**Six-rotor crop-spraying drone**

**Who it is for**
- Spray contractors and farm co-operatives, who buy from our dealers' catalogue.
- They treat small, wet or steep fields where a tractor does damage, and drive between several fields a day.

**What it must do**
- Carry 16 L (16 kg) of spray liquid.
- Fly for 0.12 h (7 minutes) on one battery charge and empty the tank in that flight.
- Draw 4.9 kW at the rotors when hovering with a full tank.
- Lift at least twice its take-off weight for short moments.
- Keep enough lift to land if one rotor fails with a full tank.
- Hold a set height over the crop.

**Size and mass**
- Ready to fill, batteries included: 23 kg at most.
- In flight: 2.7 m at most over the turning propellers.
- Packed for a pickup bed: 1,200 × 1,100 mm on the floor, 700 mm high. Packing is by hand; only the propellers may need a tool.
- At least 150 mm clear under the tank and its plumbing.

**Use and environment**
- Spray mist, fertiliser, dust, and a wash after work.
- A 50 N push by hand on the end of an unsecured arm must not bend anything.
- A 20 N side knock on a nozzle must not bend anything.

**Must fit**
- Customers' chargers: 12-cell lithium polymer, 44.4 V nominal.
- Standard 110° flat-fan spray tips, fed at up to 3.5 bar.

**Volume**
- 400 aircraft a year. Processes and suppliers are open.

The designer's answer:

**What the brief means in newtons and amps**

I estimate 20.7 kg ready to fill, so take-off is 36.7 kg, or 360 N. Each rotor carries 60 N in a hover. I set the peak at 159 N each. That is 6 × 159 / 360 = 2.65 times the weight, more than the motors' peak torque should give, and it is the load case for every arm.

**1. Propeller and arm radius**

I choose 762 mm propellers on an 815 mm radius. Neighbouring rotors are also 815 mm apart, which leaves 53 mm between discs.
- A 610 mm propeller shortens the arms. Hover power rises roughly as 1/diameter, from 817 W to 1,020 W, above the motor's 1,000 W continuous rating.
- An 860 mm propeller just fits the 2.7 m span but needs a 913 mm radius. With the same hinge and fold, the packed machine grows to about 1,205 × 1,145 mm, over the limit.

**2. Direct-drive motors**

The rotors turn at about 3,200 rpm in a hover. Torque is at most 817 W / 335 rad/s = 2.4 N m, against 2.5 N m rated and 5 N m peak. No reducer is needed.

I buy the wound stator and magnet ring, and turn the base and bell from 6061. The hardened shaft runs in two 6901 bearings. Its head takes thrust from the bell, and a circlip under the lower bearing passes it on.

The propellers are injection-moulded in PA6-GF30, in two hands. The hub is cored from below to leave a 3 mm top.

**3. Arms fold sideways**

Each arm hinges 380 mm from the centre on a vertical pin and swings 110°, until its motor lies just outside the next hinge.
- Folding down gives a smaller footprint. But an unlocked arm drops, and the mount's nose would hang 551 − 435 − 48 = 68 mm above the ground, in the stubble.
- The price of the sideways fold is that an arm reaches its stop only after its neighbour has moved about 60°. The arms go round in two passes.

**4. A screwed sleeve locks the hinge**

Peak thrust bends the joint with 159 N × 0.435 m = 69 N m. A 5 mm pin should not see that.
- A fluted sleeve slides over both knuckles and screws onto the fork with M45 × 2. Its lip seats on a 45° cone and draws the tongue against the butt face.
- Hand-tight, the sleeve clamps with about 440 N, while even a hover asks for 60 × 0.435 / 0.021 = 1,240 N across the joint, on the knuckle's 21 mm radius. Friction alone could let it work loose and free the arm. So a sprung pin above it drops into a groove round the sleeve, which can then turn back by 0.4 mm, a fifth of a turn, and no further.
- Pulled up and given a quarter turn, the pin stays up. Four turns then free the sleeve, and it slides back by hand.
- An O-ring under its mouth keeps spray out and brakes the thread.
- Disc springs on the pin hold a loose arm where it is put, with about 1.6 N m of friction.

Fork, tongue and sleeve are 7075, turned and milled. The pin's bracket is 6061. It is glued round the fork and bears on a shoulder there, so a sleeve that pushes outward doesn't load the glue.

**5. Arm sections**

- The tube is 35 × 1.2 mm 7075. At the socket's mouth it carries 159 × 382 = 60.7 N m on 1,041 mm³, or 58 MPa.
- The inner arm is an A380 die casting that runs from a 50 × 38 mm rectangle to a 35 mm round. The rectangle cannot turn in its clamps. Where the round part begins it sees 159 × 503 = 80 N m on about 1,780 mm³, or 45 MPa.
- The casting parts through two opposite corners, so its clamped faces need no draft.

**6. Two plates carry the arms**

One plate would have to take each arm's moment in bending. Two 3 mm plates, 46 mm apart, take it as a couple between clamps 56 mm apart: 159 × 639 / 56 = 1.8 kN down at the inner clamp and 159 × 695 / 56 = 2.0 kN up at the outer one. The same space holds the power board. A formed ASA canopy closes on foam at the lower plate's edge and round the arms.

**7. Tank below, packs in its back**

A 16 L tank on top would put its filler over the electronics. I hang it between the legs on four brackets. It is rotomoulded HDPE, with the filler at the nose and the sump underneath.

The packs stand in a recess behind, where they slide out to the rear. Screw inserts sit in blind sockets, so no screw pierces the wetted wall.

**8. Two packs, two plugs**

A full-tank hover draws 112 A. Over 0.12 h that is 13.4 Ah, so I fit two 8 Ah packs in parallel. One large pack would put 112 A through one plug that bears 90 A for minutes. Two plugs carry 56 A each.

Each arm has its own 40 A slow fuse, and no fuse is common to all rotors.

**9. Spray circuit**

Four 110-015 tips pass 2.55 L/min at 3.5 bar, so 16 L lasts 6.3 minutes. The diaphragm pump gives up to 5 L/min, and its bypass valve sets the pressure. The nozzles hang from the covers of four motor mounts.

**Making it, at 400 a year**

- Die casting: arm roots and motor mounts, 2,400 of each. The mounts' seats are machined afterwards.
- Laser cutting: plates, covers, saddles and caps. Tapped holes are made in jigs.
- Turning and milling: hinges, catch brackets, motor parts, leg sockets.
- Sawn tube: arms, legs, skids, braces, nozzle rods.
- Injection moulding: propellers, tee halves, hose clips, tank caps.
- Rotomoulding: tank. Vacuum forming: canopy.
- Bought: stators, magnets, bearings, sprung catch pins, controllers, packs, pump, flow meter, nozzles, fittings, avionics, height radar.

**Cables and hoses**

- Each arm's harness runs inside root, hinge and tube, with its fold slack laid in waves. The hinge bore is 18.5 mm so that the power plug passes.
- A cable tie in the root keeps the fold's pull off the plugs.
- The speed controller is glued to the mount's cover, which is its heat sink.
- 8 mm hoses run in clips under the arms.

**Assembly and service**

1. Fit leg sockets, saddles, posts and power board to the lower plate.
2. Add legs, braces, skids and cross bar.
3. Fit out the tank, screw it to its brackets, then fit the pump.
4. Build each arm complete with motor and, on four of them, nozzle; lay it in its saddles and plug it in.
5. Close the upper plate with its caps. Fit hoses, lid, avionics and canopy.
6. Strap in the packs. Fit the propellers last.

An arm comes out after canopy and upper plate are lifted. The strainer comes out with the outlet cap, which unscrews once a loop of hose is pulled off.

**Check against the brief**

Not to be released before the sleeves and catches get the changes named under Weak spots and are tested under vibration. On paper a sleeve that works loose meets its pin with 7.6 of its 8 mm of thread still engaged, so the arm stays locked.

- 16 L, 16 kg: weight carried by calculation; tank volume to be tested by filling.
- 0.12 h: met on paper, 13.4 of 16 Ah even if the tank stays full; to be tested.
- 4.9 kW: 6 × 817 W = 4.9 kW, an estimate to be tested.
- Tank emptied in one flight: 6.3 minutes by calculation, with the nozzles open throughout; to be tested.
- Twice the weight: 5 / 2.4 = 2.1 times by the motors' peak torque, with little to spare. It takes about 4,500 rpm, or 38 of the 44.4 V before losses; the voltage left at full current is to be worked out, and thrust to be tested.
- One rotor lost: the opposite one idles and four carry 90 N each, at about 1,500 W and 34 A. That is above their continuous rating, so the pilot must land at once. Heading cannot be held independently. How long the motors bear 1.5 times their hover torque is to be worked out. To be tested.
- Height over crop: radar fitted; to be tested.
- 23 kg: 20.7 kg estimated; to be weighed.
- 2.7 m span: met, 2,392 mm.
- Packed size, 1,200 × 1,100 × 700 mm: met, about 1,080 × 960 mm with propellers off, and about 633 mm high with them on.
- 150 mm clearance: met, about 187 mm under the outlet elbow and 165 mm under the pump's clamps.
- 50 N on the end of a loose arm: 50 × 0.483 + 6 = 30 N m with its own weight. The pin isn't shown to stay elastic: bending at its thread, against a yield of about 1,000 MPa, must be worked out, and the pin thickened if it fails. Pin and ears are to be tested.
- 20 N on a nozzle: cover about 145 MPa, rod 12 MPa, against yields of about 500 and 275 MPa, so neither bends; the bought nozzle body is to be tested.
- Mist, fertiliser, dust and washing: to be tested, first on the magnet rings' blackened steel.
- Chargers and tips: met, with 12 × 3.7 = 44.4 V packs and 110-015 tips at 3.5 bar.
- 400 a year: the processes suit it.

**Weak spots**

- 4 N m by hand clamps the sleeve with roughly 4 / (0.2 × 0.045) = 440 N. Peak thrust asks for 69 / 0.021 = 3,290 N across the joint. The sleeve's fit over the knuckles must carry the rest, so play and wear there need a test. As even a hover opens the joint, the sleeve must first get a lever of its own, for 3,290 × 0.2 × 0.045 = 30 N m by hand.
- The catch keeps a sleeve on, not tight: turned back to its pin, the sleeve leaves the joint slack. A pin left up holds nothing, and its knob, 4 mm higher, is the only sign. Before release, notches must replace the plain groove, and a red band must show a raised pin.
- The pack plugs bear 45 A continuously but carry 56 A at take-off. Draw falls to about 50 A in all as the tank empties; hovering with a full tank for the whole charge would keep them above their continuous rating. Over a spray flight they heat as at a steady 40 A, which they bear; 56 A for a whole charge is to be tested, and larger plugs fitted if they get too hot.
- Those plugs are also the only isolator.
- Removing the propellers means 24 screws.

design.py (build123d, millimetres) builds the pieces and their assembly, and ends with product, the parts list, where each made piece names the folder of its shop programs. Its other words: bodies: what moves as one, the first standing still; joins: how the copies of a body hold; joints: a tree, each at 0 in the pose drawn; stops: copies that meet at the end of a range; order: each copy with the way it comes from, and how far; show: about six seconds of the product at work; carries: the load of its use; yearly: how many are made in a year; spec: the ratings, loads, sizes and flows of such a product; drives: what moves each axis; tools: tool points with their payload; balances: it walks, flies, swims or balances; harnesses: wires and cables with their ends, holds and runs, cut to length. Part 1 of 4:

FILE: design.py
"""Six-rotor crop sprayer, 16 L, with sleeve-locked folding arms. The nose points to +y."""
import functools
from math import atan2, cos, degrees, hypot, pi, radians, sin, sqrt, tan

from build123d import *


# ---- Layout
ARMS = 6
ARM_PITCH = 360 / ARMS
ARM_Z = 551
ROTOR_R = 815
HINGE_R = 380
PROP_ANGLES = (82, 136, 34, 90, 146, 38)
CW_ARMS, CCW_ARMS = (0, 2, 4), (1, 3, 5)
SPRAY_ARMS = (0, 1, 2, 3)
AERIAL_ARMS = (0, 3)
M3_CLEAR, M4_CLEAR = 3.4, 4.5
M3_SPOT, M4_SPOT = 6.5, 8  # DIN 974-1 spot faces under the pinch screws' heads
BOND, TUBE_PLAY, SEAT_PLAY = 0.04, 0.2, 0.3  # play on the diameter: round a turned spigot, round a stock tube, in the hinges' sockets
LEAD_IN = 0.5

# ---- Arm root and its clamps
ROOT_W, ROOT_H, ROOT_CORNER, ROOT_WALL = 50, 38, 5, 2
ROOT_FROM, ROOT_SQUARE_TO, ROOT_ROUND_FROM, ROOT_TO = 113, 200, 312, 352
RIB_H, RIB_W, RIB_DRAFT, RIB_PLAY = 2, 2.8, 0.2, 0.2
ROOT_BORE, ROOT_INSIDE_CORNER = 29.5, 5
TUBE_D, TUBE_WALL = 35, 1.2
CLAMP_RS = (120, 176)
CLAMP_W, CLAMP_T, CLAMP_GAP, CLAMP_SCREW_Y = 68, 8, 1, 29.5
SEAL_R, SEAL_T, SEAL_RIM, SEAL_CORNER, SEAL_GAP = 195, 5, 2.7, 1, 1.7  # a foam collar, which the canopy's notch squeezes by a third
AERIAL_R, AERIAL_HOLE = 240, 6
ROOT_TIE_R, ROOT_TIE_Y, ROOT_TIE_HOLE = 131, 7, 4  # a cable tie through two holes takes the fold's pull off the plugs

# ---- Centre body
PLATE_T, DECK_GAP = 3, 46
LOWER_Z = ARM_Z - DECK_GAP / 2 - PLATE_T
FLOOR_Z, UPPER_Z = LOWER_Z + PLATE_T, ARM_Z + DECK_GAP / 2
TENON_Y, TENON_W, TENON_H, TENON_PLAY = 14, 8, 2.5, 0.3  # the root caps stand in slots of the upper plate
PLATE_LOBE = ((186, 35), (165, 54))  # corners beside an arm: along it, across it
HATCH_D = 160
LID_L, LID_W, LID_T, LID_SCREWS = 196, 60, 2, (182, 46)
LID_TOP = UPPER_Z + PLATE_T + LID_T
POST_R, POST_W = 151, 8
BRACKET_R, BRACKET_BACK, BRACKET_L, BRACKET_W, BRACKET_H = 163, 5.7, 16, 10, 13  # canopy brackets
GROMMET_FLANGE, GROMMET_LIP = 2, 1.2
CABLE_HOLES, CABLE_HOLE_D, CABLE_WAY = ((112, 65), (112, -65)), 16, 6  # the plugs pass the hole before its slit grommet goes in
LEAD_X, LEAD_Y, LEAD_PITCH, LEAD_DRILL = 19, -12, 14, 4.7  # the battery leads' pads: AWG8 is 3.9 over its strands
LEAD_HOLES, LEAD_HOLE_D, LEAD_WAY = ((80, -42), (-80, -42)), 18, 13
LAMP_HOLE_D = 9  # shut by the lamp's own tape
BOARD_APOTHEM, BOARD_T, BOARD_SCREW_R, BOARD_CORNER, SPACER_H = 62, 2, 62, 10, 7
BOARD_Z = FLOOR_Z + SPACER_H
CROSS_Y, CROSS_ARM, CROSS_SCREW = 95, 22, 15  # hose cross under the lower plate
FITTING_D, COLLET_L = 14, 4

# ---- Canopy. Its skirt shuts on foam all round: on the lower plate's edge and on the arms' collars
CANOPY_Z, CANOPY_H, CANOPY_WALL, CANOPY_DRAFT, CANOPY_EDGE = LOWER_Z, 93, 1.7, 3, 6
RIM_GAP, RIM_SEAL_T = 2.3, 3
CANOPY_LOBE = ((200, 28), (169, 59))
ROOF_FALL_X, ROOF_FALL_BACK, ROOF_FALL_FRONT, BRINK_Y, BRINK_FALL = 4, 7.5, 3, 90, 13
VEE = ((0, -148), (85, 150), (-85, 150))
VEE_H, VEE_RISE, VEE_FLANK = 82, 3, 62
HUMP = ((0, 6), (44, 112), (-44, 112))
HUMP_H, HUMP_FLANK = 100, 28
BRACKET_SCREW_H = 9
CANOPY_SCREW_H = PLATE_T + BRACKET_SCREW_H
CANOPY_SCREW_ANGLES = (30, 150, 210, 330)
CANOPY_FLAT_R = CANOPY_LOBE[1][0] * cos(radians(30)) + CANOPY_LOBE[1][1] * sin(radians(30))
NOTCH_W, NOTCH_H = ROOT_W + 2 * SEAL_GAP, ARM_Z + ROOT_H / 2 + SEAL_GAP - CANOPY_Z

# ---- Folding joint; x runs along the arm from the butt faces
FOLD = 110  # each motor then lies two fingers from the next arm's hinge
PIVOT_Y, PIN_D, PIN_PITCH, PIN_HEAD_D, PIN_PLAY, PIN_TOP, PIN_FOOT, PIN_SLOT = 14.5, 5, 0.8, 6, 0.04, 11.5, -12.5, (1, 1.5)
LUG_R, LUG_ROOT, LUG_RELIEF, TONGUE_T, FORK_GAP = 5, 3, 7.5, 11, 15
# The pin's head presses three nested disc springs by 0.19 (990 N), and they the tongue on a friction washer: 1.6 N m keep an arm where it is put.
DISC_D, DISC_BORE, DISC_T, DISC_CONE, DISC_SET, DISCS = 10, 5.2, 0.5, 0.25, 0.19, 3  # DIN 2093 A 10
FRICTION_T = (FORK_GAP - TONGUE_T) / 2
PIN_SPOT_D = 8
PIN_SHOULDER = TONGUE_T / 2 + DISCS * DISC_T + DISC_CONE - DISC_SET
KNUCKLE_D, CABLE_BORE, CABLE_FLARE, HOLLOW_D = 42, 18.5, 1, 30  # an XT60 plug passes the bore
SOCKET_D, SOCKET_NOSE_D, SOCKET_NOSE_L = 39, 36.6, 3  # the tongue's nose lifts a loose sleeve off the tube
FORK_L, TONGUE_L = 54, 53
SLEEVE_THREAD, SLEEVE_PITCH, THREAD_FROM, THREAD_TO = 45, 2, -19, -11  # M45 x 2
GROOVE_W, LAND_W = 3.2, 2.8  # O-ring groove, which is also the thread's relief
SHOULDER_X, TUBE_SEAT_X = 13, 20  # the sleeve's lip seats on a 45 degree cone from here
SLEEVE_D, SLEEVE_FROM, SLEEVE_L, SLEEVE_MOUTH, SLEEVE_TRAVEL = 50, -23, 40, 45.6, 40
FLUTES, FLUTE_D, FLUTE_DEPTH = 12, 12, 0.9
CATCH_X, CATCH_Z, CATCH_GROOVE, CATCH_DEPTH, CATCH_STROKE = -2.5, 26, 4.8, 2.2, 4  # a sprung pin drops into a groove round the sleeve, at any turn of it
CATCH_FROM, CATCH_TO, CATCH_W, CATCH_T, CATCH_RING_D = -33, 4.5, 14, 8, 45  # its bracket, which bears on the fork's land
CATCH_D, CATCH_PIN_D, CATCH_TIP, CATCH_FLOOR, CATCH_FLANGE, CATCH_HEAD = 8, 4, -2.9, 1.5, 1.5, 5  # the plunger, from the bracket's underside
RIVET_XS, RIVET_D, RIVET_HOLE, RIVET_HEAD, RIVET_SINK, DRILL_POINT = (-38, 46), 3.2, 3.3, 6, 7, 118  # ISO 15978, behind the bonds
CLIP_RS, CLIP_W, CLIP_WALL, HOSE_DROP, HOSE_D = (319, 565), 6, 2, 35, 8
CLIP_NECK, CLIP_EAR, CLIP_SLIT, CLIP_SCREW_DROP, CLIP_PILOT, CLIP_CLEAR = 9.6, 4, 1.2, 24, 1.7, 2.4

# ---- Motor mount, about the rotor's axis at the arm's height
MOUNT_BACK, MOUNT_NOSE, MOUNT_W, MOUNT_CHAMFER = -55, 48, 51, 13
MOUNT_TOP, MOUNT_RIM, MOUNT_WALL, MOUNT_DECK, MOUNT_DRAFT = 19, -18, 2, 3.5, 1
COLLAR_D, COLLAR_FROM, COLLAR_SEAT, COLLAR_WAY = 41, -97, -58, 28
EAR_XS, EAR_Y, EAR_W, EAR_UP, EAR_DOWN = (-88, -73), 22.5, 53, 8, 8
BAND_H, BAND_DRAFT = 1.2, 1  # ribs round the collar, from ear to ear
COLLAR_RIVET_X = sum(EAR_XS) / 2  # under the collar: it sets the rotor upright and keeps the mount on its tube
SLIT, SLIT_TO = 1.5, -64
BROW_L, BROW_W, BROW_H = 7, 30, 3
COVER_T = 2
COVER_SCREWS = ((27, 21.5), (27, -21.5), (-41, 21.5), (-41, -21.5))
BOSS_D, BOSS_THREAD, BOSS_DRILL, COLLAR_WAY_TO = 7, 8, 10, -49
TUBE_L = ROTOR_R + COLLAR_SEAT - HINGE_R - TUBE_SEAT_X
ESC_X, ESC_L, ESC_W, ESC_H = -19, 54, 30, 16
ESC_TOWER, BULLET_Z, BULLET_PITCH = (8, 24, 11), 22.5, 7  # its block of three phase sockets
PHASE_HOLE_D, PHASE_WAY = 15, 10  # the grommet is filled with silicone round the leads
SPIGOT_H, SPIGOT_WALL, SPIGOT_PLAY = 2, 3, 0.15  # centres the motor in its bearing bore
DRAINS, DRAIN_D = ((18, 14), (18, -14)), 3

# ---- Motor, from its foot
MOTOR_D, MOTOR_PCD = 91, 44
FOOT_D, FOOT_H, FLANGE_D, FLANGE_TOP = 52, 3, 88, 7
SCALLOPS, SCALLOP_D = 24, 6
VENT_R, VENT_D, VENTS = 35, 11, 8  # the one toward the arm's tip passes the phase leads
TOWER_D, TOWER_TOP, TOWER_BORE = 32, 35, 21
BEARING_D, BEARING_W, BEARING_ZS, RACE_D, RACE_DEPTH = 24, 6, (4, 29), 15.8, 0.5  # 6901
BEARING_SEAT, JOURNAL_D = 23.99, 11.99  # M7 and g6: unbalance turns with the shaft, so the outer rings are tight and the shaft slides in
WAVE_H, WAVE_FREE, WAVE_T, WAVES = 0.7, 1.3, 0.2, 3  # the wave washer takes up the end play of clip and bearings, and preloads the pair
SHAFT_D, SHAFT_SEAT, SHAFT_PRESS, PILOT_D, PILOT_H, PILOT_PLAY = 12, 15, 0.05, 10, 5, 0.02
HEAD_D, HEAD_T, HEAD_PLAY = 18, 1.5, 0.2  # the shaft's head takes the thrust from the bell
CLIP_GROOVE_D, CIRCLIP_T = 11.5, 1  # DIN 471
STATOR_D, STATOR_Z, STATOR_H, SLOTS, WINDING = 81, 12, 20, 36, 3
RING_Z, RING_H, RING_BORE, MAGNETS, AIR_GAP = 9, 25, 87, 40, 0.5
BELL_Z = RING_Z + RING_H
BELL_RIM, BELL_CONE, BELL_H, BELL_SPIGOT, BELL_BORE, BELL_CEILING = 4, 10, 12, 1.8, 82, 2.5
BELL_VENTS, BELL_VENT_W = 12, 12
BELL_POCKET = (19, 30, 5.5)  # inner radius, outer radius, ceiling

# ---- Propeller, 30 x 9 inch
HUB_D, HUB_H, HUB_WALL, PROP_PCD, WASHER_D, WASHER_T = 40, 11, 3, 29, 38, 2.5
WASHER_WINDOW = (10, 5, 30)  # radius, width, degrees
HUB_POCKET = [(5.5, 7), (7.3, 9), (7.3, 16.3), (2.5, 17.8)]
BLADE = (  # radius, leading edge, trailing edge, height of mid chord, blade angle, thickness, camber
    (0, 25, -25, 0, 0, 6, 0),
    (20, 23, -23, 0, 3, 6, 0),
    (42, 21, -21, 0, 14, 6.2, 0.5),
    (68, 27, -29, -1, 20, 6.2, 2),
    (98, 32, -35, -2, 19, 6.2, 3),
    (135, 31, -34, -2, 15, 6, 3),
    (180, 28, -30, -2, 11.5, 5.5, 2.5),
    (230, 25, -26, -2, 9, 5, 2),
    (280, 21, -22, -2, 7.5, 4.4, 1.5),
    (325, 17, -18, -2, 6.5, 3.6, 1),
    (355, 13, -16, -2, 6, 2.8, 0.8),
    (371, 4, -15, -2.5, 5.5, 2.1, 0.5),
    (381, -8, -14, -3, 5.5, 1.5, 0),
)

# ---- Drop nozzles, about the rotor's axis, down from the mount's cover
ROD_X, ROD_D, ROD_WALL, ROD_L, ROD_SEAT = 40, 16, 1.5, 98, 16
ADAPTER_D, ADAPTER_H, ADAPTER_EDGE, ADAPTER_WAY, ROD_SCREW_DROP = 22, 33, 1.5, 5, 28
ADAPTER_SCREWS = ((0, 8), (0, -8))
ADAPTER_THREAD, ADAPTER_DRILL = 7.5, 9.5
PIPE_D, PIPE_BORE, PIPE_PITCH, PIPE_L, PIPE_DROP, PIPE_THREAD, PIPE_END = 10, 6, 1, 80, 8, 8, -3.5  # M10 x 1 at both ends, with thread sealant
PORT_THREAD, PORT_DRILL = 9.5, 11.5
INLET_L, INLET_FLATS, INLET_HEX_L = 32, 13, 14
INLET_X = ROD_X + PIPE_END - PIPE_L + PIPE_THREAD
NOZZLE_SOCKET, NOZZLE_L, NOZZLE_CAP_L = 14, 27, 21

# ---- Landing gear
SPLAY, TRACK, LEG_Y, LEG_D, LEG_WALL = 20, 560, 115, 18, 1
CUSHION_D, CUSHION_L, CUSHION_YS = 34, 144, (-290, 135)
CUSHION_WALL = (CUSHION_D - LEG_D + 0.5) / 2  # pushed on tight
SKID_Z = CUSHION_D / 2
SKID_FROM, SKID_TO = -284, 303
BRACE_Z, TANK_CLAMP_Z = 177, 397
TEE_D, TEE_L, TEE_BRANCH, TEE_GAP, TEE_SCREW, TEE_EAR_D, TEE_EAR_H, TEE_BOSS_H = 24, 38, 32, 1, 14.5, 8, 4.5, 9
TEE_RELIEF, TEE_RELIEF_TO, TEE_PINCH = 0.6, 21, 0.06  # each half bridges from the tube to the branch's far end, so its screws pinch both
PEG_D, PEG_H, PEG_Y = 5, 2, 26  # pegs in each half enter holes in both tubes: they place the tee and carry the landing
TUBE_STOP = LEG_D / 2 + 0.5  # a branch ends this far from the axis of the tube that it meets
SOCKET_L, SOCKET_SEAT, SOCKET_BARREL, SOCKET_FLANGE, SOCKET_FLANGE_T = 42, 10, 24, (29, 44), 9
SOCKET_SCREWS, SOCKET_EAR, SOCKET_EAR_W, SOCKET_PINCH, SOCKET_SAW, SOCKET_SAW_D = (15, 34), 20, 12, (15, -35), (26, -30), 40
SOCKET_KEY_Z = -24  # a screw enters a hole in the leg here
LEG_L = (LOWER_Z - SKID_Z) / cos(radians(SPLAY)) - SOCKET_SEAT - TUBE_STOP
BAR_D, BAR_L, BAR_Y, BAR_RISE = 16, 596, 291, 21
BLOCK_W, BLOCK_T, BLOCK_END = 24, 24, 12
PCLIP_D, PCLIP_W, PCLIP_FOOT, PCLIP_GRIP, PCLIP_SCREW, PCLIP_REACH = 24, 14, 9, 17, 17, 23
HANGER_D, HANGER_L, HANGER_BACK, HANGER_T, HANGER_REACH = 24, 36, 11, 4, 28  # the tank's brackets on the legs
HANGER_SCREWS, HANGER_HOLE = ((22, 12), (22, -12)), 5.5  # wide holes, for the scatter of a moulded tank

# ---- Tank, in the aircraft's heights
TANK_Z = 300  # its own origin
TANK_WALL, TANK_EDGE, TANK_BLEND = 3, 7, 4
TANK_TOP, TANK_CHINE, TANK_KEEL, SUMP_Z = 425, 288, 256, 234
TANK_BACK, TANK_FRONT, TANK_END_X, SUMP_X, SUMP_FRONT = -220, 215, 119, 41, 110
TANK_SHOULDER = (-178, -112)  # the flank widens between these
LOBE_X, LOBE_Y, LOBE_TOP, LOBE_WIDEST = 187, 98, 412, 378
RECESS_X, RECESS_Z = 91, 380
NOSE_X, NOSE_FRONT, FILLER_Y, FILLER_D, FILLER_H = 62, 280, 215, 90, 22
OUTLET_Y, OUTLET_D, OUTLET_H, ELBOW_L = 60, 36, 16, 32
CAP_WALL, FILLER_SKIRT, OUTLET_SKIRT, FILLER_PITCH, OUTLET_PITCH = 2.6, 18, 13, 4, 3
THREAD_H, THREAD_FLANK, THREAD_PLAY, THREAD_TURNS, THREAD_DROP, RELIEF = 1.5, 30, 0.3, 2, 3.2, 1.5  # of necks and caps; the relief in pitches
GASKET_T, GASKET_SQUEEZE, STRAINER_SEAL_T, STRAINER_SQUEEZE = 3, 0.9, 2, 0.3  # foam under the filler cap, rubber under the outlet cap
INSERT_D, INSERT_L, INSERT_PITCH, INSERT_FLANGE_D, INSERT_FLANGE = 8, 12, 2, 12, 3
INSERT_PILOT, INSERT_DEPTH = 6.4, 13  # the rotomoulder holds no inserts, so they cut their own thread in blind sockets
TRAY_Y, TRAY_L, TRAY_W, TRAY_T, TRAY_SCREWS = -122, 192, 174, 2, (158, 156)
TRAY_Z = RECESS_Z + INSERT_FLANGE
PACK_X, PACK_Y, PACK_L, PACK_W, PACK_H = 43, -118, 192, 61, 74
PACK_WINDOW = (24, 31, 1.5)  # where its shrink wrap ends: half width, half height, depth
PAD_L, PAD_W, PAD_T, PAD_CORNER = 180, 50, 1, 4
PACK_Z = TRAY_Z + TRAY_T + PAD_T
RECESS_FRONT = PACK_Y + PACK_L / 2  # the packs are pushed up to this wall
STRAP_YS, STRAP_W, STRAP_T, STRAP_SLOT = (-135, -62), 20, 2, (4, 20.2)
ALARM_SIZE, BALANCE_PLUG_SIZE = (26, 11, 36), (22, 8, 24)
BALANCE_PLUGS = ((27, -229, 372), (-11, -229, 360))  # where their leads enter
RADAR_Y, RADAR_W, RADAR_L, RADAR_H, RADAR_EAR, RADOME_H = -188, 44, 56, 21, 26, 6
METER_Y, METER_L, METER_EAR, SUCTION_Z, SUCTION_D = -45, 60, 24, 197, 12
PUMP_AT = (212, 70, 233)
PUMP_FEET = ((-62, 22), (-62, -22), (-28, 22), (-28, -22))
PUMP_PORT_X, PUMP_INLET_X, PUMP_HEAD, PUMP_HEAD_L, PUMP_MOTOR_L, PUMP_MOTOR_D = 12, 30, 52, 48, 75, 44
PUMP_BOLTS, BYPASS_D, BYPASS_L, BYPASS_STEM = 37, 9, 5, 6  # the square of the head's screws; the knob of its bypass valve
PUMP_TEE_H, PUMP_TEE_TURN = 28, 100
PUMP_CLIP_YS = (25, 68)
PUMP_PLATE_Z, PUMP_PLATE_T = BRACE_Z + PCLIP_D / 2, 2

# ---- Avionics: length, width, height
FC_SIZE, PMU_SIZE, RADIO_SIZE, LAMP_SIZE = (72, 48, 15), (36, 44, 12), (36, 44, 11), (22, 22, 8)
MODULE_X, GPS_Y, GPS_D, GPS_H, LAMP_Y = 64, 94, 44, 34, -122  # the lamp hangs under the tail, toward the pilot
FC_SOCKETS = {"power": (26, -1, 4), "radar": (8, -1, 4), "lamp": (-8, -1, 4), "radio": (-26, -1, 4), "board": (-16, 1, 10), "gps": (16, 1, 6)}  # x, side, pins
SOCKET_Z = 6

UP = (Align.CENTER, Align.CENTER, Align.MIN)
DOWN = (Align.CENTER, Align.CENTER, Align.MAX)
ALONG_X, ALONG_Y = (0, 90, 0), (-90, 0, 0)


def leg_x(z):
    """How far out a leg's axis is at that height."""
    return TRACK / 2 - (z - SKID_Z) * tan(radians(SPLAY))


def up_leg(z):
    """How far that height lies along a leg, from its lower end."""
    return (z - SKID_Z) / cos(radians(SPLAY)) - TUBE_STOP


def flank_x(z):
    """The tank's flank runs beside the legs, a bracket and an insert's flange away."""
    return leg_x(z) - (HANGER_BACK + INSERT_FLANGE) / cos(radians(SPLAY))


def outline(points, plane=Plane.XY, inset=0, corner=0):
    """A sketch of one closed outline."""
    points = list(points)
    if sum(a[0] * b[1] - a[1] * b[0] for a, b in zip(points, points[1:] + points[:1])) < 0:
        points.reverse()
    with BuildSketch(plane) as sketch:
        Polygon(*points, align=None)
        if inset:
            offset(amount=-inset, kind=Kind.INTERSECTION)
        if corner:
            fillet(sketch.vertices(), corner)
    return sketch.sketch


def both_sides(half):
    """A symmetric outline from its right half."""
    return [*half, *((-u, v) for u, v in reversed(half))]


def star(lobe):
    """The body's outline from the corners beside one arm."""
    corners = [*((u, -v) for u, v in reversed(lobe)), *lobe]
    return [tuple(Vector(u, v).rotate(Axis.Z, ARM_PITCH * k))[:2] for k in range(ARMS) for u, v in corners]


def ring_of(radius, count, start=0):
    return [(radius * cos(radians(start + 360 * k / count)), radius * sin(radians(start + 360 * k / count))) for k in range(count)]


def corners_of(length, width):
    return [(i * length / 2, j * width / 2) for i in (1, -1) for j in (1, -1)]


CLAMP_SCREWS = [tuple(Vector(r, s * CLAMP_SCREW_Y).rotate(Axis.Z, ARM_PITCH * k))[:2] for k in range(ARMS) for r in CLAMP_RS for s in (1, -1)]
CAP_SCREWS = [at for r in CLAMP_RS for at in ring_of(r, ARMS)]
POSTS = ring_of(POST_R, ARMS, ARM_PITCH / 2)
BRACKETS = [ring_of(BRACKET_R, 1, a)[0] for a in CANOPY_SCREW_ANGLES]
BOARD_SCREWS = ring_of(BOARD_SCREW_R, ARMS, ARM_PITCH / 2)
LEGS = [(side, end) for side in (1, -1) for end in (1, -1)]
LEG_SCREWS = [(side * leg_x(LOWER_Z) + x, end * LEG_Y + y) for side, end in LEGS for x, y in corners_of(*SOCKET_SCREWS)]
CROSS_SCREWS = [(s * CROSS_SCREW, CROSS_Y) for s in (1, -1)]
MOTOR_SCREWS = ring_of(MOTOR_PCD / 2, 4, 45)
SCALLOP_PLACES = ring_of(FLANGE_D / 2 + 1, SCALLOPS, 180 / SCALLOPS)
PROP_SCREWS = ring_of(PROP_PCD / 2, 4)
PUMP_CLIP_X = leg_x(BRACE_Z) + PCLIP_SCREW


# ================================================================ centre body
def floor_plan():
    return outline(star(CANOPY_LOBE), inset=CANOPY_WALL + RIM_GAP, corner=5)


def make_lower_plate():
    with BuildPart() as plate:
        extrude(floor_plan(), PLATE_T)
        with Locations(*CLAMP_SCREWS, *POSTS, *BRACKETS):
            Hole(M3_CLEAR / 2)
        with Locations(*LEG_SCREWS):
            Hole(M4_CLEAR / 2)
        with Locations(*BOARD_SCREWS, *CROSS_SCREWS):
            Hole(3 / 2)
        with Locations(*CABLE_HOLES):
            Hole(CABLE_HOLE_D / 2)
        with Locations(*LEAD_HOLES):
            Hole(LEAD_HOLE_D / 2)
        with Locations((0, LAMP_Y)):
            Hole(LAMP_HOLE_D / 2)
    return plate.part


def make_upper_plate():
    with BuildPart() as plate:
        extrude(outline(star(PLATE_LOBE), corner=6), PLATE_T)
        Hole(HATCH_D / 2)
        with Locations(*CLAMP_SCREWS, *CAP_SCREWS, *POSTS):
            Hole(M3_CLEAR / 2)
        with BuildSketch(), PolarLocations(0, ARMS), Locations(*[(r, s * TENON_Y) for r in CLAMP_RS for s in (1, -1)]):
            Rectangle(CLAMP_T + TENON_PLAY, TENON_W + TENON_PLAY)
        extrude(amount=PLATE_T, mode=Mode.SUBTRACT)
        with Locations(*corners_of(*LID_SCREWS)):
            Hole(3 / 2)
    return plate.part


def make_lid_plate():
    with BuildPart() as plate:
        extrude(outline(both_sides([(LID_L / 2, -LID_W / 2), (LID_L / 2, LID_W / 2)]), corner=6), LID_T)
        with Locations(*corners_of(*LID_SCREWS)):
            Hole(M3_CLEAR / 2)
    return plate.part


CLAMP_H = (DECK_GAP - CLAMP_GAP) / 2


def clamp_half(hole):
    """Lies flat; y = 0 bears on the plate."""
    with BuildPart() as half:
        with BuildSketch():
            Rectangle(CLAMP_W, CLAMP_H, align=(Align.CENTER, Align.MIN))
            with Locations((0, DECK_GAP / 2)):
                RectangleRounded(ROOT_W + 0.6, ROOT_H, ROOT_CORNER, mode=Mode.SUBTRACT)
        extrude(amount=CLAMP_T / 2, both=True)
        with Locations((CLAMP_SCREW_Y, 0), (-CLAMP_SCREW_Y, 0)):
            Cylinder(hole / 2, CLAMP_H, rotation=ALONG_Y, align=UP, mode=Mode.SUBTRACT)
    return half.part


def make_root_saddle():
    return clamp_half(3)


def make_root_cap():
    tenon = both_sides([(TENON_W / 2, 0), (TENON_W / 2, 2 * LEAD_IN - TENON_H), (TENON_W / 2 - LEAD_IN, -TENON_H)])
    with BuildPart() as cap:
        add(clamp_half(M3_CLEAR))
        for side in (1, -1):
            extrude(outline([(side * TENON_Y + u, v) for u, v in tenon]), CLAMP_T / 2, both=True)
        Cylinder(3 / 2, CLAMP_H, rotation=ALONG_Y, align=UP, mode=Mode.SUBTRACT)
    return cap.part


POST_THREAD, POST_DRILL, BRACKET_THREAD, BRACKET_DRILL = 7, 9, 5.5, 7


def make_post():
    with BuildPart() as post:
        Box(POST_W, POST_W, DECK_GAP, align=UP)
        with Locations(Plane.XY.offset(DECK_GAP), Plane.YX):
            CounterBoreHole(2.5 / 2, 3 / 2, POST_THREAD, POST_DRILL)
    return post.part


def make_canopy_bracket():
    with BuildPart() as bracket:
        with Locations((-BRACKET_BACK, 0)):
            Box(BRACKET_L, BRACKET_W, BRACKET_H, align=(Align.MIN, Align.CENTER, Align.MIN))
        Hole(3 / 2)
        with Locations(Pos(BRACKET_L - BRACKET_BACK, 0, BRACKET_SCREW_H) * Rot(*ALONG_X)):
            CounterBoreHole(2.5 / 2, 3 / 2, BRACKET_THREAD, BRACKET_DRILL)
    return bracket.part


def make_power_board():
    with BuildPart() as board:
        extrude(outline(ring_of(BOARD_APOTHEM / cos(radians(30)), ARMS, 30), corner=BOARD_CORNER), BOARD_T)
        with Locations(*BOARD_SCREWS):
            Hole(3.2 / 2)
        with Locations((0, LEAD_Y)), GridLocations(2 * LEAD_X, LEAD_PITCH, 2, 2):
            Hole(LEAD_DRILL / 2)
    return board.part


def canopy_outline(z, inset):
    return outline(star(CANOPY_LOBE), Plane.XY.offset(z), inset + z * tan(radians(CANOPY_DRAFT)))


@functools.cache
def canopy_form(inset):
    """The canopy as a solid, or what lies that far inside its skin."""
    with BuildPart() as form:
        loft([canopy_outline(z, inset) for z in (0, CANOPY_H)], ruled=True)
        for y, fall in ((0, -ROOF_FALL_BACK), (0, ROOF_FALL_FRONT), (BRINK_Y, BRINK_FALL)):
            for side in (1, -1):
                facet = Plane((0, y, CANOPY_H - y * tan(radians(ROOF_FALL_FRONT))), z_dir=(side * tan(radians(ROOF_FALL_X)), tan(radians(fall)), 1))
                split(bisect_by=facet.offset(-inset), keep=Keep.BOTTOM)
        roof = [e for f in form.faces() if f.normal_at().Z > 0.9 for e in f.edges()]
        fillet([e for e in roof if roof.count(e) == 1], CANOPY_EDGE - inset)
        floor = Plane((0, 0, VEE_H), x_dir=(1, 0, 0), z_dir=(0, -tan(radians(VEE_RISE)), 1))
        flank = radians(VEE_FLANK)
        loft([outline(VEE, floor.offset(h), -h * tan(flank) - inset / cos(flank)) for h in (-inset, 14)], ruled=True, mode=Mode.SUBTRACT)
        flank = radians(HUMP_FLANK)
        with BuildPart() as hump:
            loft([outline(HUMP, Plane.XY.offset(HUMP_H - h), inset / cos(flank) - h * tan(flank)) for h in (32, inset)], ruled=True)
            fillet(hump.edges().filter_by_position(Axis.Z, HUMP_H - 30, HUMP_H + 1), 3.5 - inset)
    return form.part


def make_canopy():
    with BuildPart() as canopy:
        add(canopy_form(0))
        add(canopy_form(CANOPY_WALL), mode=Mode.SUBTRACT)
        with PolarLocations(CANOPY_LOBE[0][0], ARMS):
            Box(16, NOTCH_W, NOTCH_H, align=UP, mode=Mode.SUBTRACT)
        with Locations(*[Rot(0, 0, a) * Pos(CANOPY_FLAT_R, 0, CANOPY_SCREW_H) for a in CANOPY_SCREW_ANGLES]):
            Cylinder(M3_CLEAR / 2, 10, rotation=ALONG_X, mode=Mode.SUBTRACT)
    return canopy.part


# ================================================================ arms
ROOT_DIAGONAL = degrees(atan2(ROOT_H / 2 - ROOT_CORNER, ROOT_W / 2 - ROOT_CORNER))  # the mould parts here, so the clamped faces need no draft


def root_square(r, inset):
    with BuildSketch(Plane.YZ.offset(r - ROOT_SQUARE_TO)) as section:
        RectangleRounded(ROOT_W - 2 * inset, ROOT_H - 2 * inset, ROOT_INSIDE_CORNER if inset > 0 else ROOT_CORNER - inset)
    return section.sketch


def root_round(r, d):
    """A circle of eight arcs, one for each side and corner of the square end."""
    a, b = ROOT_DIAGONAL - 8, ROOT_DIAGONAL + 12
    marks = (-a, a, b, 180 - b, 180 - a, 180 + a, 180 + b, 360 - b, 360 - a)
    plane = Plane.YZ.offset(r - ROOT_SQUARE_TO)
    return Face(Wire([Edge.make_circle(d / 2, plane, 0, q - p).rotate(Axis.X, p) for p, q in zip(marks, marks[1:])]))


def root_skin():
    with BuildPart() as skin:
        extrude(root_square(ROOT_FROM, 0), ROOT_SQUARE_TO - ROOT_FROM)
        loft([root_square(ROOT_SQUARE_TO, 0), root_round(ROOT_ROUND_FROM, TUBE_D)], ruled=True)
        with Locations(Pos(ROOT_ROUND_FROM - ROOT_SQUARE_TO, 0) * Rot(ROOT_DIAGONAL - 8, 0, 0) * Location(Plane.YZ)):
            Cylinder(TUBE_D / 2, ROOT_TO - ROOT_ROUND_FROM, align=UP)
        for r in (ROOT_FROM, CLAMP_RS[1] + CLAMP_T / 2 + RIB_PLAY):  # ribs that stop on the clamps
            loft([root_square(r + x, -h) for x, h in ((0, 0), (RIB_DRAFT, RIB_H), (RIB_W - RIB_DRAFT, RIB_H), (RIB_W, 0))], ruled=True)
    return skin.part


def root_room():
    with BuildPart() as room:
        loft([root_square(ROOT_FROM, ROOT_WALL - 0.5), root_square(ROOT_SQUARE_TO, ROOT_WALL + 0.5)], ruled=True)
        loft([root_square(ROOT_SQUARE_TO, ROOT_WALL + 0.5), root_round(ROOT_ROUND_FROM, ROOT_BORE + 1)], ruled=True)
        loft([root_round(ROOT_ROUND_FROM, ROOT_BORE + 1), root_round(ROOT_TO, ROOT_BORE)], ruled=True)
    return room.part


def make_arm_root():
    with BuildPart() as root:
        add(root_skin())
        add(root_room(), mode=Mode.SUBTRACT)
        with Locations((HINGE_R + RIVET_XS[0] - ROOT_SQUARE_TO, 0)):
            Cylinder(RIVET_HOLE / 2, TUBE_D + 2, rotation=ALONG_Y, mode=Mode.SUBTRACT)
        with Locations((AERIAL_R - ROOT_SQUARE_TO, 0)):  # takes an aerial, or drains the arm
            Cylinder(AERIAL_HOLE / 2, ROOT_H, align=DOWN, mode=Mode.SUBTRACT)
        with Locations(*[(ROOT_TIE_R - ROOT_SQUARE_TO, s * ROOT_TIE_Y) for s in (1, -1)]):
            Cylinder(ROOT_TIE_HOLE / 2, ROOT_H, align=DOWN, mode=Mode.SUBTRACT)
    return root.part


SEAL_OUTLINE = both_sides([(ROOT_W / 2 + SEAL_RIM, -DECK_GAP / 2), (ROOT_W / 2 + SEAL_RIM, ROOT_H / 2 + SEAL_RIM)])  # it stands on the rim seal


def make_root_seal():
    with BuildPart() as seal:
        with BuildSketch():
            add(outline(SEAL_OUTLINE, corner=SEAL_CORNER))
            RectangleRounded(ROOT_W, ROOT_H, ROOT_CORNER, mode=Mode.SUBTRACT)
        extrude(amount=SEAL_T)
    return seal.part


def knuckle_waste(way):
    """What is milled off a knuckle, seen along the pin: butt face, lug and the bevel that stops the fold. way: to the other half."""
    reach = SLEEVE_D / 2 + 5
    back = (reach - PIVOT_Y) * tan(radians(FOLD / 2))
    with BuildSketch() as waste:
        add(outline([(0, -reach), (way * 12, -reach), (way * 12, reach), (-way * back, reach), (0, PIVOT_Y)]))
        with Locations((0, PIVOT_Y)):
            Circle(LUG_R, mode=Mode.SUBTRACT)
        fillet(waste.vertices().sort_by_distance((0, PIVOT_Y, 0)).filter_by(lambda v: way * v.X < 0.01)[:2], LUG_ROOT)
    return waste.sketch


SEAT_R = (TUBE_D + SEAT_PLAY) / 2
GROOVE_X = THREAD_FROM - GROOVE_W
FORK_OUTSIDE = [(LUG_R, KNUCKLE_D / 2), (THREAD_TO, KNUCKLE_D / 2), (THREAD_TO - 1.5, SLEEVE_THREAD / 2), (GROOVE_X - LAND_W, SLEEVE_THREAD / 2),
                (GROOVE_X - LAND_W, SOCKET_D / 2), (LEAD_IN - FORK_L, SOCKET_D / 2), (-FORK_L, SOCKET_D / 2 - LEAD_IN)]
FORK_INSIDE = [(-FORK_L, SEAT_R + LEAD_IN), (LEAD_IN - FORK_L, SEAT_R), (ROOT_TO - HINGE_R, SEAT_R), (ROOT_TO - HINGE_R, HOLLOW_D / 2),
               (-14, HOLLOW_D / 2), (-8, CABLE_BORE / 2), (LUG_R, CABLE_BORE / 2)]
TONGUE_OUTSIDE = [(TONGUE_L, SOCKET_NOSE_D / 2), (TONGUE_L - SOCKET_NOSE_L, SOCKET_D / 2), (SHOULDER_X + (KNUCKLE_D - SOCKET_D) / 2, SOCKET_D / 2),
                  (SHOULDER_X, KNUCKLE_D / 2), (-LUG_R, KNUCKLE_D / 2)]
TONGUE_INSIDE = [(TONGUE_L, SEAT_R + 0.3), (TONGUE_L - 0.3, SEAT_R), (TUBE_SEAT_X, SEAT_R), (TUBE_SEAT_X, HOLLOW_D / 2),
                 (14, HOLLOW_D / 2), (8, CABLE_BORE / 2), (-LUG_R, CABLE_BORE / 2)]
FLARE_SHIFT = 3  # the bore's mouth is flared off centre, away from the lug, whose round the cable bends over
FLARE_DEPTH = CABLE_FLARE + FLARE_SHIFT + LEAD_IN
FORK_SLOT_FROM = 4


def rivet_seats(x, outside=SOCKET_D):
    """On both sides of a socket, z outward."""
    return [Pos(x, 0) * Rot(turn, 0, 0) * Pos(0, 0, outside / 2) for turn in (90, -90)]


def cable_flare(way):
    """A countersink in a butt face. way: to the other half."""
    r = CABLE_BORE / 2 + CABLE_FLARE
    with BuildPart() as flare:
        with Locations(Pos(0, -FLARE_SHIFT) * Rot(0, -90 * way, 0)):
            Cone(r, r - FLARE_DEPTH, FLARE_DEPTH, align=UP)
    return flare.part


def make_hinge_fork():
    with BuildPart() as fork:
        revolve(outline(FORK_OUTSIDE + FORK_INSIDE), Axis.X)
        revolve(outline([(GROOVE_X, KNUCKLE_D / 2), (THREAD_FROM, KNUCKLE_D / 2), (THREAD_FROM, SLEEVE_D / 2), (GROOVE_X, SLEEVE_D / 2)]), Axis.X, mode=Mode.SUBTRACT)
        extrude(knuckle_waste(1), SLEEVE_D / 2, both=True, mode=Mode.SUBTRACT)
        with BuildSketch(Plane.YZ.offset(-LUG_RELIEF)):
            with Locations((FORK_SLOT_FROM, 0)):
                RectangleRounded(SLEEVE_D / 2, FORK_GAP, LUG_ROOT, align=(Align.MIN, Align.CENTER))
        extrude(amount=2 * LUG_RELIEF, mode=Mode.SUBTRACT)
        add(cable_flare(1), mode=Mode.SUBTRACT)
        with Locations((0, PIVOT_Y)):
            Cylinder(PIN_HEAD_D / 2, KNUCKLE_D / 2, align=UP, mode=Mode.SUBTRACT)
            Cylinder(PIN_D / 2, KNUCKLE_D / 2, align=DOWN, mode=Mode.SUBTRACT)
        with Locations((0, PIVOT_Y, PIN_TOP)):  # a spot face starts drill and pin square
            Cylinder(PIN_SPOT_D / 2, KNUCKLE_D / 2, align=UP, mode=Mode.SUBTRACT)
        with Locations(*rivet_seats(RIVET_XS[0])):
            CounterSinkHole(RIVET_HOLE / 2, RIVET_SINK / 2, SOCKET_D / 4, DRILL_POINT)
    return fork.part


def make_hinge_tongue():
    with BuildPart() as tongue:
        revolve(outline(TONGUE_OUTSIDE + TONGUE_INSIDE[::-1]), Axis.X)
        extrude(knuckle_waste(-1), SLEEVE_D / 2, both=True, mode=Mode.SUBTRACT)
        for z, align in ((TONGUE_T / 2, UP), (-TONGUE_T / 2, DOWN)):
            with Locations((0, PIVOT_Y, z)):
                Cylinder(LUG_RELIEF, KNUCKLE_D / 2, align=align, mode=Mode.SUBTRACT)
        add(cable_flare(-1), mode=Mode.SUBTRACT)
        with Locations((0, PIVOT_Y)):
            Hole((PIN_D + 0.1) / 2)
        with Locations(*rivet_seats(RIVET_XS[1])):
            CounterSinkHole(RIVET_HOLE / 2, RIVET_SINK / 2, SOCKET_D / 4, DRILL_POINT)
    return tongue.part


PIN_SHANK = [(PIN_D / 2 - LEAD_IN, PIN_FOOT), (PIN_D / 2, PIN_FOOT + LEAD_IN), (PIN_D / 2, PIN_SHOULDER), ((PIN_HEAD_D - PIN_PLAY) / 2, PIN_SHOULDER)]
PIN_THREAD_TO = FRICTION_T / 2 - FORK_GAP / 2


def make_hinge_pin():
    """Its head runs in the fork's upper ear; its thread, in the lower one, sets the springs and is then locked with threadlocker."""
    with BuildPart() as pin:
        revolve(outline([(0, PIN_FOOT), *PIN_SHANK, (PIN_SHANK[-1][0], PIN_TOP), (0, PIN_TOP)], Plane.XZ))
        with Locations((0, 0, PIN_TOP)):
            Box(PIN_HEAD_D, *PIN_SLOT, align=DOWN, mode=Mode.SUBTRACT)
    return pin.part


SLEEVE_TO = SLEEVE_FROM + SLEEVE_L
SLEEVE_RELIEF_TO = THREAD_TO + 4
SLEEVE_BORE, SLEEVE_LIP = KNUCKLE_D + 0.1, SOCKET_D + 0.3
SLEEVE_SEAT = [(SLEEVE_RELIEF_TO, SLEEVE_BORE / 2 + 0.35), (SLEEVE_RELIEF_TO + 1.5, SLEEVE_BORE / 2),  # lead-in, bore, cone and lip
               *((SHOULDER_X + (KNUCKLE_D - d) / 2, d / 2) for d in (SLEEVE_BORE, SLEEVE_LIP))]
FLUTE_PLACES = ring_of(SLEEVE_D / 2 - FLUTE_DEPTH + FLUTE_D / 2, FLUTES, 180 / FLUTES)


def make_lock_sleeve():
    r = SLEEVE_D / 2
    with BuildPart() as sleeve:
        revolve(outline([(SLEEVE_FROM, SLEEVE_MOUTH / 2 + LEAD_IN), (SLEEVE_FROM, r - 1), (SLEEVE_FROM + 1, r), (SLEEVE_TO - 2, r), (SLEEVE_TO, r - 2),
                         (SLEEVE_TO, SLEEVE_LIP / 2), *SLEEVE_SEAT[::-1],
                         (SLEEVE_RELIEF_TO, SLEEVE_MOUTH / 2), (THREAD_TO, SLEEVE_MOUTH / 2), (THREAD_TO, SLEEVE_THREAD / 2), (THREAD_FROM, SLEEVE_THREAD / 2),
                         (THREAD_FROM, SLEEVE_MOUTH / 2), (SLEEVE_FROM + LEAD_IN, SLEEVE_MOUTH / 2)]), Axis.X)
        start, end = CATCH_X - CATCH_GROOVE / 2, CATCH_X + CATCH_GROOVE / 2
        revolve(outline([(start, r - CATCH_DEPTH), (end, r - CATCH_DEPTH), (end, r + 1), (start, r + 1)]), Axis.X, mode=Mode.SUBTRACT)
        with BuildSketch(Plane.YZ.offset(SLEEVE_FROM)), Locations(*FLUTE_PLACES):
            Circle(FLUTE_D / 2)
        extrude(amount=SLEEVE_L, mode=Mode.SUBTRACT)
    return sleeve.part


def make_catch_bracket():
    """A ring round the fork's socket, with a bar that reaches over the sleeve."""
    with BuildPart() as bracket:
        with BuildSketch(Plane.YZ.offset(CATCH_FROM)):
            Circle(CATCH_RING_D / 2)
            Rectangle(CATCH_W, CATCH_Z + CATCH_T, align=(Align.CENTER, Align.MIN))
            Circle((SOCKET_D + BOND) / 2, mode=Mode.SUBTRACT)
        extrude(amount=GROOVE_X - LAND_W - CATCH_FROM)
        with Locations((CATCH_FROM, 0, CATCH_Z)):
            Box(CATCH_TO - CATCH_FROM, CATCH_W, CATCH_T, align=(Align.MIN, Align.CENTER, Align.MIN))
        with Locations((CATCH_X, 0, CATCH_Z)):
            Cylinder(CATCH_D / 2, CATCH_T, align=UP, mode=Mode.SUBTRACT)
    return bracket.part


def tube(d, wall, length, holes=()):
    """holes: through one wall each, as (place along the tube, degrees round it from +x, diameter)."""
    with BuildPart() as piece:
        Cylinder(d / 2, length, align=UP)
        Hole(d / 2 - wall)
        for z, angle, size in holes:
            with Locations(Pos(0, 0, z) * Rot(0, 0, angle)):
                Cylinder(size / 2, d, rotation=ALONG_X, align=UP, mode=Mode.SUBTRACT)
    return piece.part


def cross_hole(z, angle, size):
    """A hole through both walls of a tube."""
    return [(z, angle, size), (z, angle + 180, size)]


TUBE_HOLES = [*cross_hole(RIVET_XS[1] - TUBE_SEAT_X, 90, RIVET_HOLE), (TUBE_L + COLLAR_RIVET_X - COLLAR_SEAT, 0, RIVET_HOLE)]


def make_arm_tube():
    return tube(TUBE_D, TUBE_WALL, TUBE_L, TUBE_HOLES)


def hose_clip_blank():
    with BuildPart() as clip:
        with BuildSketch():
            Circle(TUBE_D / 2 + CLIP_WALL)
            with Locations((CLIP_EAR, 0)):
                Rectangle(CLIP_NECK, HOSE_DROP, align=(Align.MAX, Align.MAX))
            with Locations((0, -HOSE_DROP)):
                Circle(HOSE_D / 2 + CLIP_WALL)
                Circle(HOSE_D / 2, mode=Mode.SUBTRACT)
            Circle(TUBE_D / 2, mode=Mode.SUBTRACT)
            Rectangle(CLIP_SLIT, HOSE_DROP, align=(Align.CENTER, Align.MAX), mode=Mode.SUBTRACT)
        extrude(amount=CLIP_W / 2, both=True)
    return clip.part


def make_hose_clip():
    with BuildPart() as clip:
        add(hose_clip_blank())
        with Locations((0, -CLIP_SCREW_DROP)):
            Cylinder(CLIP_CLEAR / 2, CLIP_NECK, rotation=ALONG_X, align=UP, mode=Mode.SUBTRACT)
            Cylinder(CLIP_PILOT / 2, CLIP_NECK, rotation=ALONG_X, align=DOWN, mode=Mode.SUBTRACT)
    return clip.part


# ================================================================ motor mounts and motors
MOUNT_PLAN = [(u, v) for v, u in both_sides([(MOUNT_W / 2, MOUNT_BACK), (MOUNT_W / 2, MOUNT_NOSE - MOUNT_CHAMFER), (MOUNT_W / 2 - MOUNT_CHAMFER, MOUNT_NOSE)])]
MOUNT_CHIN = Plane((MOUNT_BACK - MOUNT_RIM * tan(radians(MOUNT_DRAFT)), 0, 0), z_dir=(1, 0, tan(radians(MOUNT_DRAFT))))  # the back wall below the collar's parting
COLLAR_RIVET = Pos(COLLAR_RIVET_X, 0, -COLLAR_D / 2) * Rot(180, 0, 0)


def mount_skin():
    with BuildPart() as skin:
        with BuildSketch(Plane.XY.offset(MOUNT_RIM)) as plan:
            add(outline(MOUNT_PLAN))
            fillet(plan.vertices().filter_by(lambda v: v.X > 0), 4)
        extrude(amount=MOUNT_TOP - MOUNT_RIM, taper=MOUNT_DRAFT)
        split(bisect_by=MOUNT_CHIN)
        with BuildSketch(Plane.XY.offset(MOUNT_TOP)):
            with Locations((MOUNT_BACK + 1 + BROW_L / 2, 0)):
                RectangleRounded(BROW_L, BROW_W, 2)
        extrude(amount=BROW_H, taper=10)
        with BuildSketch(Plane.YZ.offset(COLLAR_FROM)):
            Circle(COLLAR_D / 2)
        extrude(amount=MOUNT_BACK + 2 - COLLAR_FROM)
        band = both_sides([(BOSS_D / 2 - 0.5, COLLAR_D / 2 - 0.5), (BOSS_D / 2 - 0.5 - BAND_DRAFT, COLLAR_D / 2 + BAND_H)])
        for x in EAR_XS:
            revolve(outline([(x + u, v) for u, v in band]), Axis.X)
        r, top = (BEARING_D - SPIGOT_PLAY) / 2, MOUNT_TOP + SPIGOT_H
        revolve(outline([(r, MOUNT_TOP), (r - 0.3, top), (r - SPIGOT_WALL + 0.3, top), (r - SPIGOT_WALL, MOUNT_TOP)], Plane.XZ))
        with BuildSketch(mode=Mode.PRIVATE) as ears:
            with Locations(*[(x, 0) for x in EAR_XS]):
                RectangleRounded(BOSS_D, EAR_W, 3)
        extrude(ears.sketch, EAR_UP, taper=2)
        extrude(ears.sketch, -EAR_DOWN, taper=2)
    return skin.part


def mount_room():
    """The controller's room."""
    depth = MOUNT_TOP - MOUNT_DECK - MOUNT_RIM
    with BuildPart() as room:
        extrude(outline([(max(u, MOUNT_BACK + 2), v) for u, v in MOUNT_PLAN], Plane.XY.offset(MOUNT_RIM), MOUNT_WALL), depth, taper=1.5 * MOUNT_DRAFT)
        fillet(room.edges().group_by(Axis.Z)[-1], 1.5)
        for x, y in COVER_SCREWS:  # bosses that run into the side walls
            for z, width in ((MOUNT_RIM, BOSS_D - 0.8), (MOUNT_RIM + depth, BOSS_D + 0.6)):
                with BuildSketch(Plane((x, y, z), x_dir=(0, y, 0), z_dir=(0, 0, 1))):
                    SlotCenterPoint((BOSS_D / 2, 0), (0, 0), width)
            loft(ruled=True, mode=Mode.SUBTRACT)
    return room.solids().sort_by(SortBy.VOLUME)[-1]


def make_motor_mount():
    with BuildPart() as mount:
        add(mount_skin())
        add(mount_room(), mode=Mode.SUBTRACT)
        revolve(outline([(COLLAR_FROM, 0), (COLLAR_FROM, TUBE_D / 2 + LEAD_IN), (COLLAR_FROM + LEAD_IN, TUBE_D / 2), (COLLAR_SEAT, TUBE_D / 2), (COLLAR_SEAT, COLLAR_WAY / 2),
                         (COLLAR_WAY_TO, COLLAR_WAY / 2 - 0.5), (COLLAR_WAY_TO, 0)]), Axis.X, mode=Mode.SUBTRACT)
        with Locations((SLIT_TO, 0)):
            Box(SLIT_TO - COLLAR_FROM, EAR_W + 2, SLIT, align=(Align.MAX, Align.CENTER, Align.CENTER), mode=Mode.SUBTRACT)
        with Locations(*[(x, s * EAR_Y) for x in EAR_XS for s in (1, -1)]):
            Cylinder(M3_CLEAR / 2, EAR_UP, align=UP, mode=Mode.SUBTRACT)
            Cylinder(3 / 2, COLLAR_D / 2, align=DOWN, mode=Mode.SUBTRACT)
            with Locations((0, 0, EAR_UP)):
                Cylinder(M3_SPOT / 2, COLLAR_D / 2, align=UP, mode=Mode.SUBTRACT)
        with Locations(*[(x, y, MOUNT_TOP) for x, y in MOTOR_SCREWS]):
            Hole(M4_CLEAR / 2, MOUNT_DECK + 1)
        with Locations((VENT_R, 0, MOUNT_TOP)):
            Hole(PHASE_HOLE_D / 2, MOUNT_DECK + 1)
        with Locations(COLLAR_RIVET):
            CounterSinkHole(RIVET_HOLE / 2, RIVET_SINK / 2, COLLAR_D / 4, DRILL_POINT)
        with Locations(*[Pos(x, y, MOUNT_RIM) * Rot(180, 0, 0) for x, y in COVER_SCREWS]):
            CounterBoreHole(2.5 / 2, 3 / 2, BOSS_THREAD, BOSS_DRILL)
    return mount.part


def make_mount_cover():
    with BuildPart() as cover:
        extrude(outline([(max(u, MOUNT_BACK + 2.3), v) for u, v in MOUNT_PLAN], corner=3), COVER_T)
        with Locations(*COVER_SCREWS):
            Hole(M3_CLEAR / 2)
        with Locations(*DRAINS):
            Hole(DRAIN_D / 2)
    return cover.part


def make_nozzle_cover():
    with BuildPart() as cover:
        add(make_mount_cover())
        with Locations((ROD_X, 0)), Locations(*ADAPTER_SCREWS):
            Hole(M3_CLEAR / 2)
    return cover.part


BASE_TOP_SIDE = [(TOWER_D / 2 - LEAD_IN, TOWER_TOP), (TOWER_D / 2, TOWER_TOP - LEAD_IN), (TOWER_D / 2, STATOR_Z), (TOWER_D / 2 + 2, STATOR_Z),
                 (TOWER_D / 2 + 2, FLANGE_TOP), (FLANGE_D / 2, FLANGE_TOP)]
BASE_FOOT_SIDE = [(FOOT_D / 2, 0), (FOOT_D / 2, FOOT_H), (FLANGE_D / 2, FOOT_H)]
BASE_LOWER_SEAT = [(BEARING_SEAT / 2 + LEAD_IN, 0), (BEARING_SEAT / 2, LEAD_IN), (BEARING_SEAT / 2, BEARING_ZS[0] + BEARING_W), (TOWER_BORE / 2, BEARING_ZS[0] + BEARING_W)]
BASE_UPPER_SEAT = [(BEARING_SEAT / 2 + LEAD_IN, TOWER_TOP), (BEARING_SEAT / 2, TOWER_TOP - LEAD_IN), (BEARING_SEAT / 2, BEARING_ZS[1]), (TOWER_BORE / 2, BEARING_ZS[1])]


def make_motor_base():
    with BuildPart() as base:
        revolve(outline(BASE_TOP_SIDE + BASE_FOOT_SIDE[::-1] + BASE_LOWER_SEAT + BASE_UPPER_SEAT[::-1], Plane.XZ))
        with Locations(*SCALLOP_PLACES):
            Hole(SCALLOP_D / 2)
        with PolarLocations(VENT_R, VENTS):
            Hole(VENT_D / 2)
        with Locations(*MOTOR_SCREWS):
            Hole(4 / 2)
    return base.part

BELL_CROWN = [(HUB_D / 2, BELL_H), (HUB_D / 2, BELL_CONE), (MOTOR_D / 2 - 1, BELL_RIM + 0.5), (MOTOR_D / 2, BELL_RIM - 0.5)]
BELL_SKIRT = [((RING_BORE - BOND) / 2 - 0.3, -BELL_SPIGOT), ((RING_BORE - BOND) / 2, 0.3 - BELL_SPIGOT), ((RING_BORE - BOND) / 2, 0), (MOTOR_D / 2, 0)]
HEAD_SEAT = BELL_H - HEAD_T - HEAD_PLAY
BELL_RECESS = [(HEAD_D / 2 + HEAD_PLAY, BELL_H), (HEAD_D / 2 + HEAD_PLAY, HEAD_SEAT)]


def make_motor_bell():
    inner, outer, ceiling = BELL_POCKET
    with BuildPart() as bell:
        revolve(outline([(SHAFT_SEAT / 2, HEAD_SEAT), *BELL_RECESS[::-1], *BELL_CROWN, *BELL_SKIRT[::-1],
                         (BELL_BORE / 2, -BELL_SPIGOT), (BELL_BORE / 2, BELL_CEILING), (SHAFT_SEAT / 2, BELL_CEILING)], Plane.XZ))
        revolve(outline([(inner, 0), (outer, 0), (outer, ceiling), (inner, ceiling)], Plane.XZ), mode=Mode.SUBTRACT)
        with BuildSketch(Plane.XY.offset(-BELL_SPIGOT)):
            with PolarLocations(BELL_BORE / 2 + 2, BELL_VENTS, 180 / BELL_VENTS):
                Rectangle(10, BELL_VENT_W)
        extrude(amount=BELL_SPIGOT + BELL_CEILING, mode=Mode.SUBTRACT)
        with Locations(*PROP_SCREWS):
            Hole(3 / 2)
    return bell.part


SHAFT_FOOT, SHAFT_TOP, HEAD_Z = 0.8, BELL_Z + BELL_H + PILOT_H, BELL_Z + HEAD_SEAT
CIRCLIP_Z = BEARING_ZS[0] - CIRCLIP_T - 0.1
JOURNAL_TO = TOWER_TOP + WAVE_H
SHAFT_LOWER = [(JOURNAL_D / 2 - LEAD_IN, SHAFT_FOOT), (JOURNAL_D / 2, SHAFT_FOOT + LEAD_IN), (JOURNAL_D / 2, JOURNAL_TO), (SHAFT_SEAT / 2 - 0.3, JOURNAL_TO),
               ((SHAFT_SEAT + SHAFT_PRESS) / 2, JOURNAL_TO + 1), ((SHAFT_SEAT + SHAFT_PRESS) / 2, HEAD_Z), (HEAD_D / 2, HEAD_Z)]
PILOT_R = (PILOT_D - PILOT_PLAY) / 2
SHAFT_UPPER = [(PILOT_R - LEAD_IN, SHAFT_TOP), (PILOT_R, SHAFT_TOP - LEAD_IN), (PILOT_R, HEAD_Z + HEAD_T), (HEAD_D / 2, HEAD_Z + HEAD_T)]


def make_motor_shaft():
    with BuildPart() as shaft:
        revolve(outline([(0, SHAFT_FOOT), *SHAFT_LOWER, *SHAFT_UPPER[::-1], (0, SHAFT_TOP)], Plane.XZ))
        with BuildSketch(Plane.XY.offset(CIRCLIP_Z)):
            Circle(SHAFT_D)
            Circle(CLIP_GROOVE_D / 2, mode=Mode.SUBTRACT)
        extrude(amount=CIRCLIP_T + 0.1, mode=Mode.SUBTRACT)
    return shaft.part


def aerofoil(row, blade, hand):
    """One section of a blade. blade: 1 or -1 along x; hand: 1 turns anticlockwise from above."""
    r, lead, trail, height, angle, thickness, camber = row
    way, nose = blade * hand, 0.5 * min(r / 70, 1)  # nose: how far the thickest place moves forward

    def point(t, side):
        c = way * cos(t)
        return (blade * r, way * ((lead + trail) / 2 + c * (lead - trail) / 2),
                height + c * (lead - trail) / 2 * tan(radians(angle)) + camber * sin(t) ** 2 + side * thickness / 2 * sin(t) * (1 + nose * c) / hypot(1, nose))

    return Wire([Edge.make_spline([point(pi * k / 8, side) for k in range(9)], parameters=list(range(9))) for side in (1, -1)])


def blades(hand):
    return Solid.make_loft([aerofoil(row, -1, hand) for row in BLADE[:0:-1]] + [aerofoil(row, 1, hand) for row in BLADE])


def prop_hub():
    with BuildPart() as hub:
        revolve(outline([(0, -HUB_H / 2), (HUB_D / 2 - 0.5, -HUB_H / 2), (HUB_D / 2, 0), (HUB_D / 2 - 0.5, HUB_H / 2), (0, HUB_H / 2)], Plane.XZ))
    return hub.part


def prop_coring():
    """Pockets under the hub."""
    with BuildPart() as pockets:
        for turn in range(45, 360, 90):
            loft([outline(both_sides(HUB_POCKET), Plane.XY.rotated((0, 0, turn)).offset(z), inset, 1.5) for z, inset in ((-HUB_H / 2, 0), (HUB_H / 2 - HUB_WALL, 0.15))], ruled=True)
    return pockets.part


def propeller(hand):
    with BuildPart() as prop:
        add(blades(hand))
        add(prop_hub())
        add(prop_coring(), mode=Mode.SUBTRACT)
        Hole(PILOT_D / 2)
        with Locations(*PROP_SCREWS):
            Hole(M3_CLEAR / 2)
    return prop.part


def make_propeller_ccw():
    return propeller(1)


def make_propeller_cw():
    return propeller(-1)


def make_prop_washer():
    with BuildPart() as washer:
        Cylinder(WASHER_D / 2, WASHER_T, align=UP)
        Hole(PILOT_D / 2)
        with Locations(*PROP_SCREWS):
            Hole(M3_CLEAR / 2)
        radius, width, angle = WASHER_WINDOW
        with BuildSketch(), PolarLocations(0, len(PROP_SCREWS), 45):
            SlotArc(Edge.make_circle(radius, start_angle=-angle / 2, end_angle=angle / 2), width)
        extrude(amount=WASHER_T, mode=Mode.SUBTRACT)
    return washer.part


# ================================================================ nozzles
ADAPTER_PORT = Pos(-ADAPTER_D / 2, 0, -PIPE_DROP) * Rot(0, -90, 0)
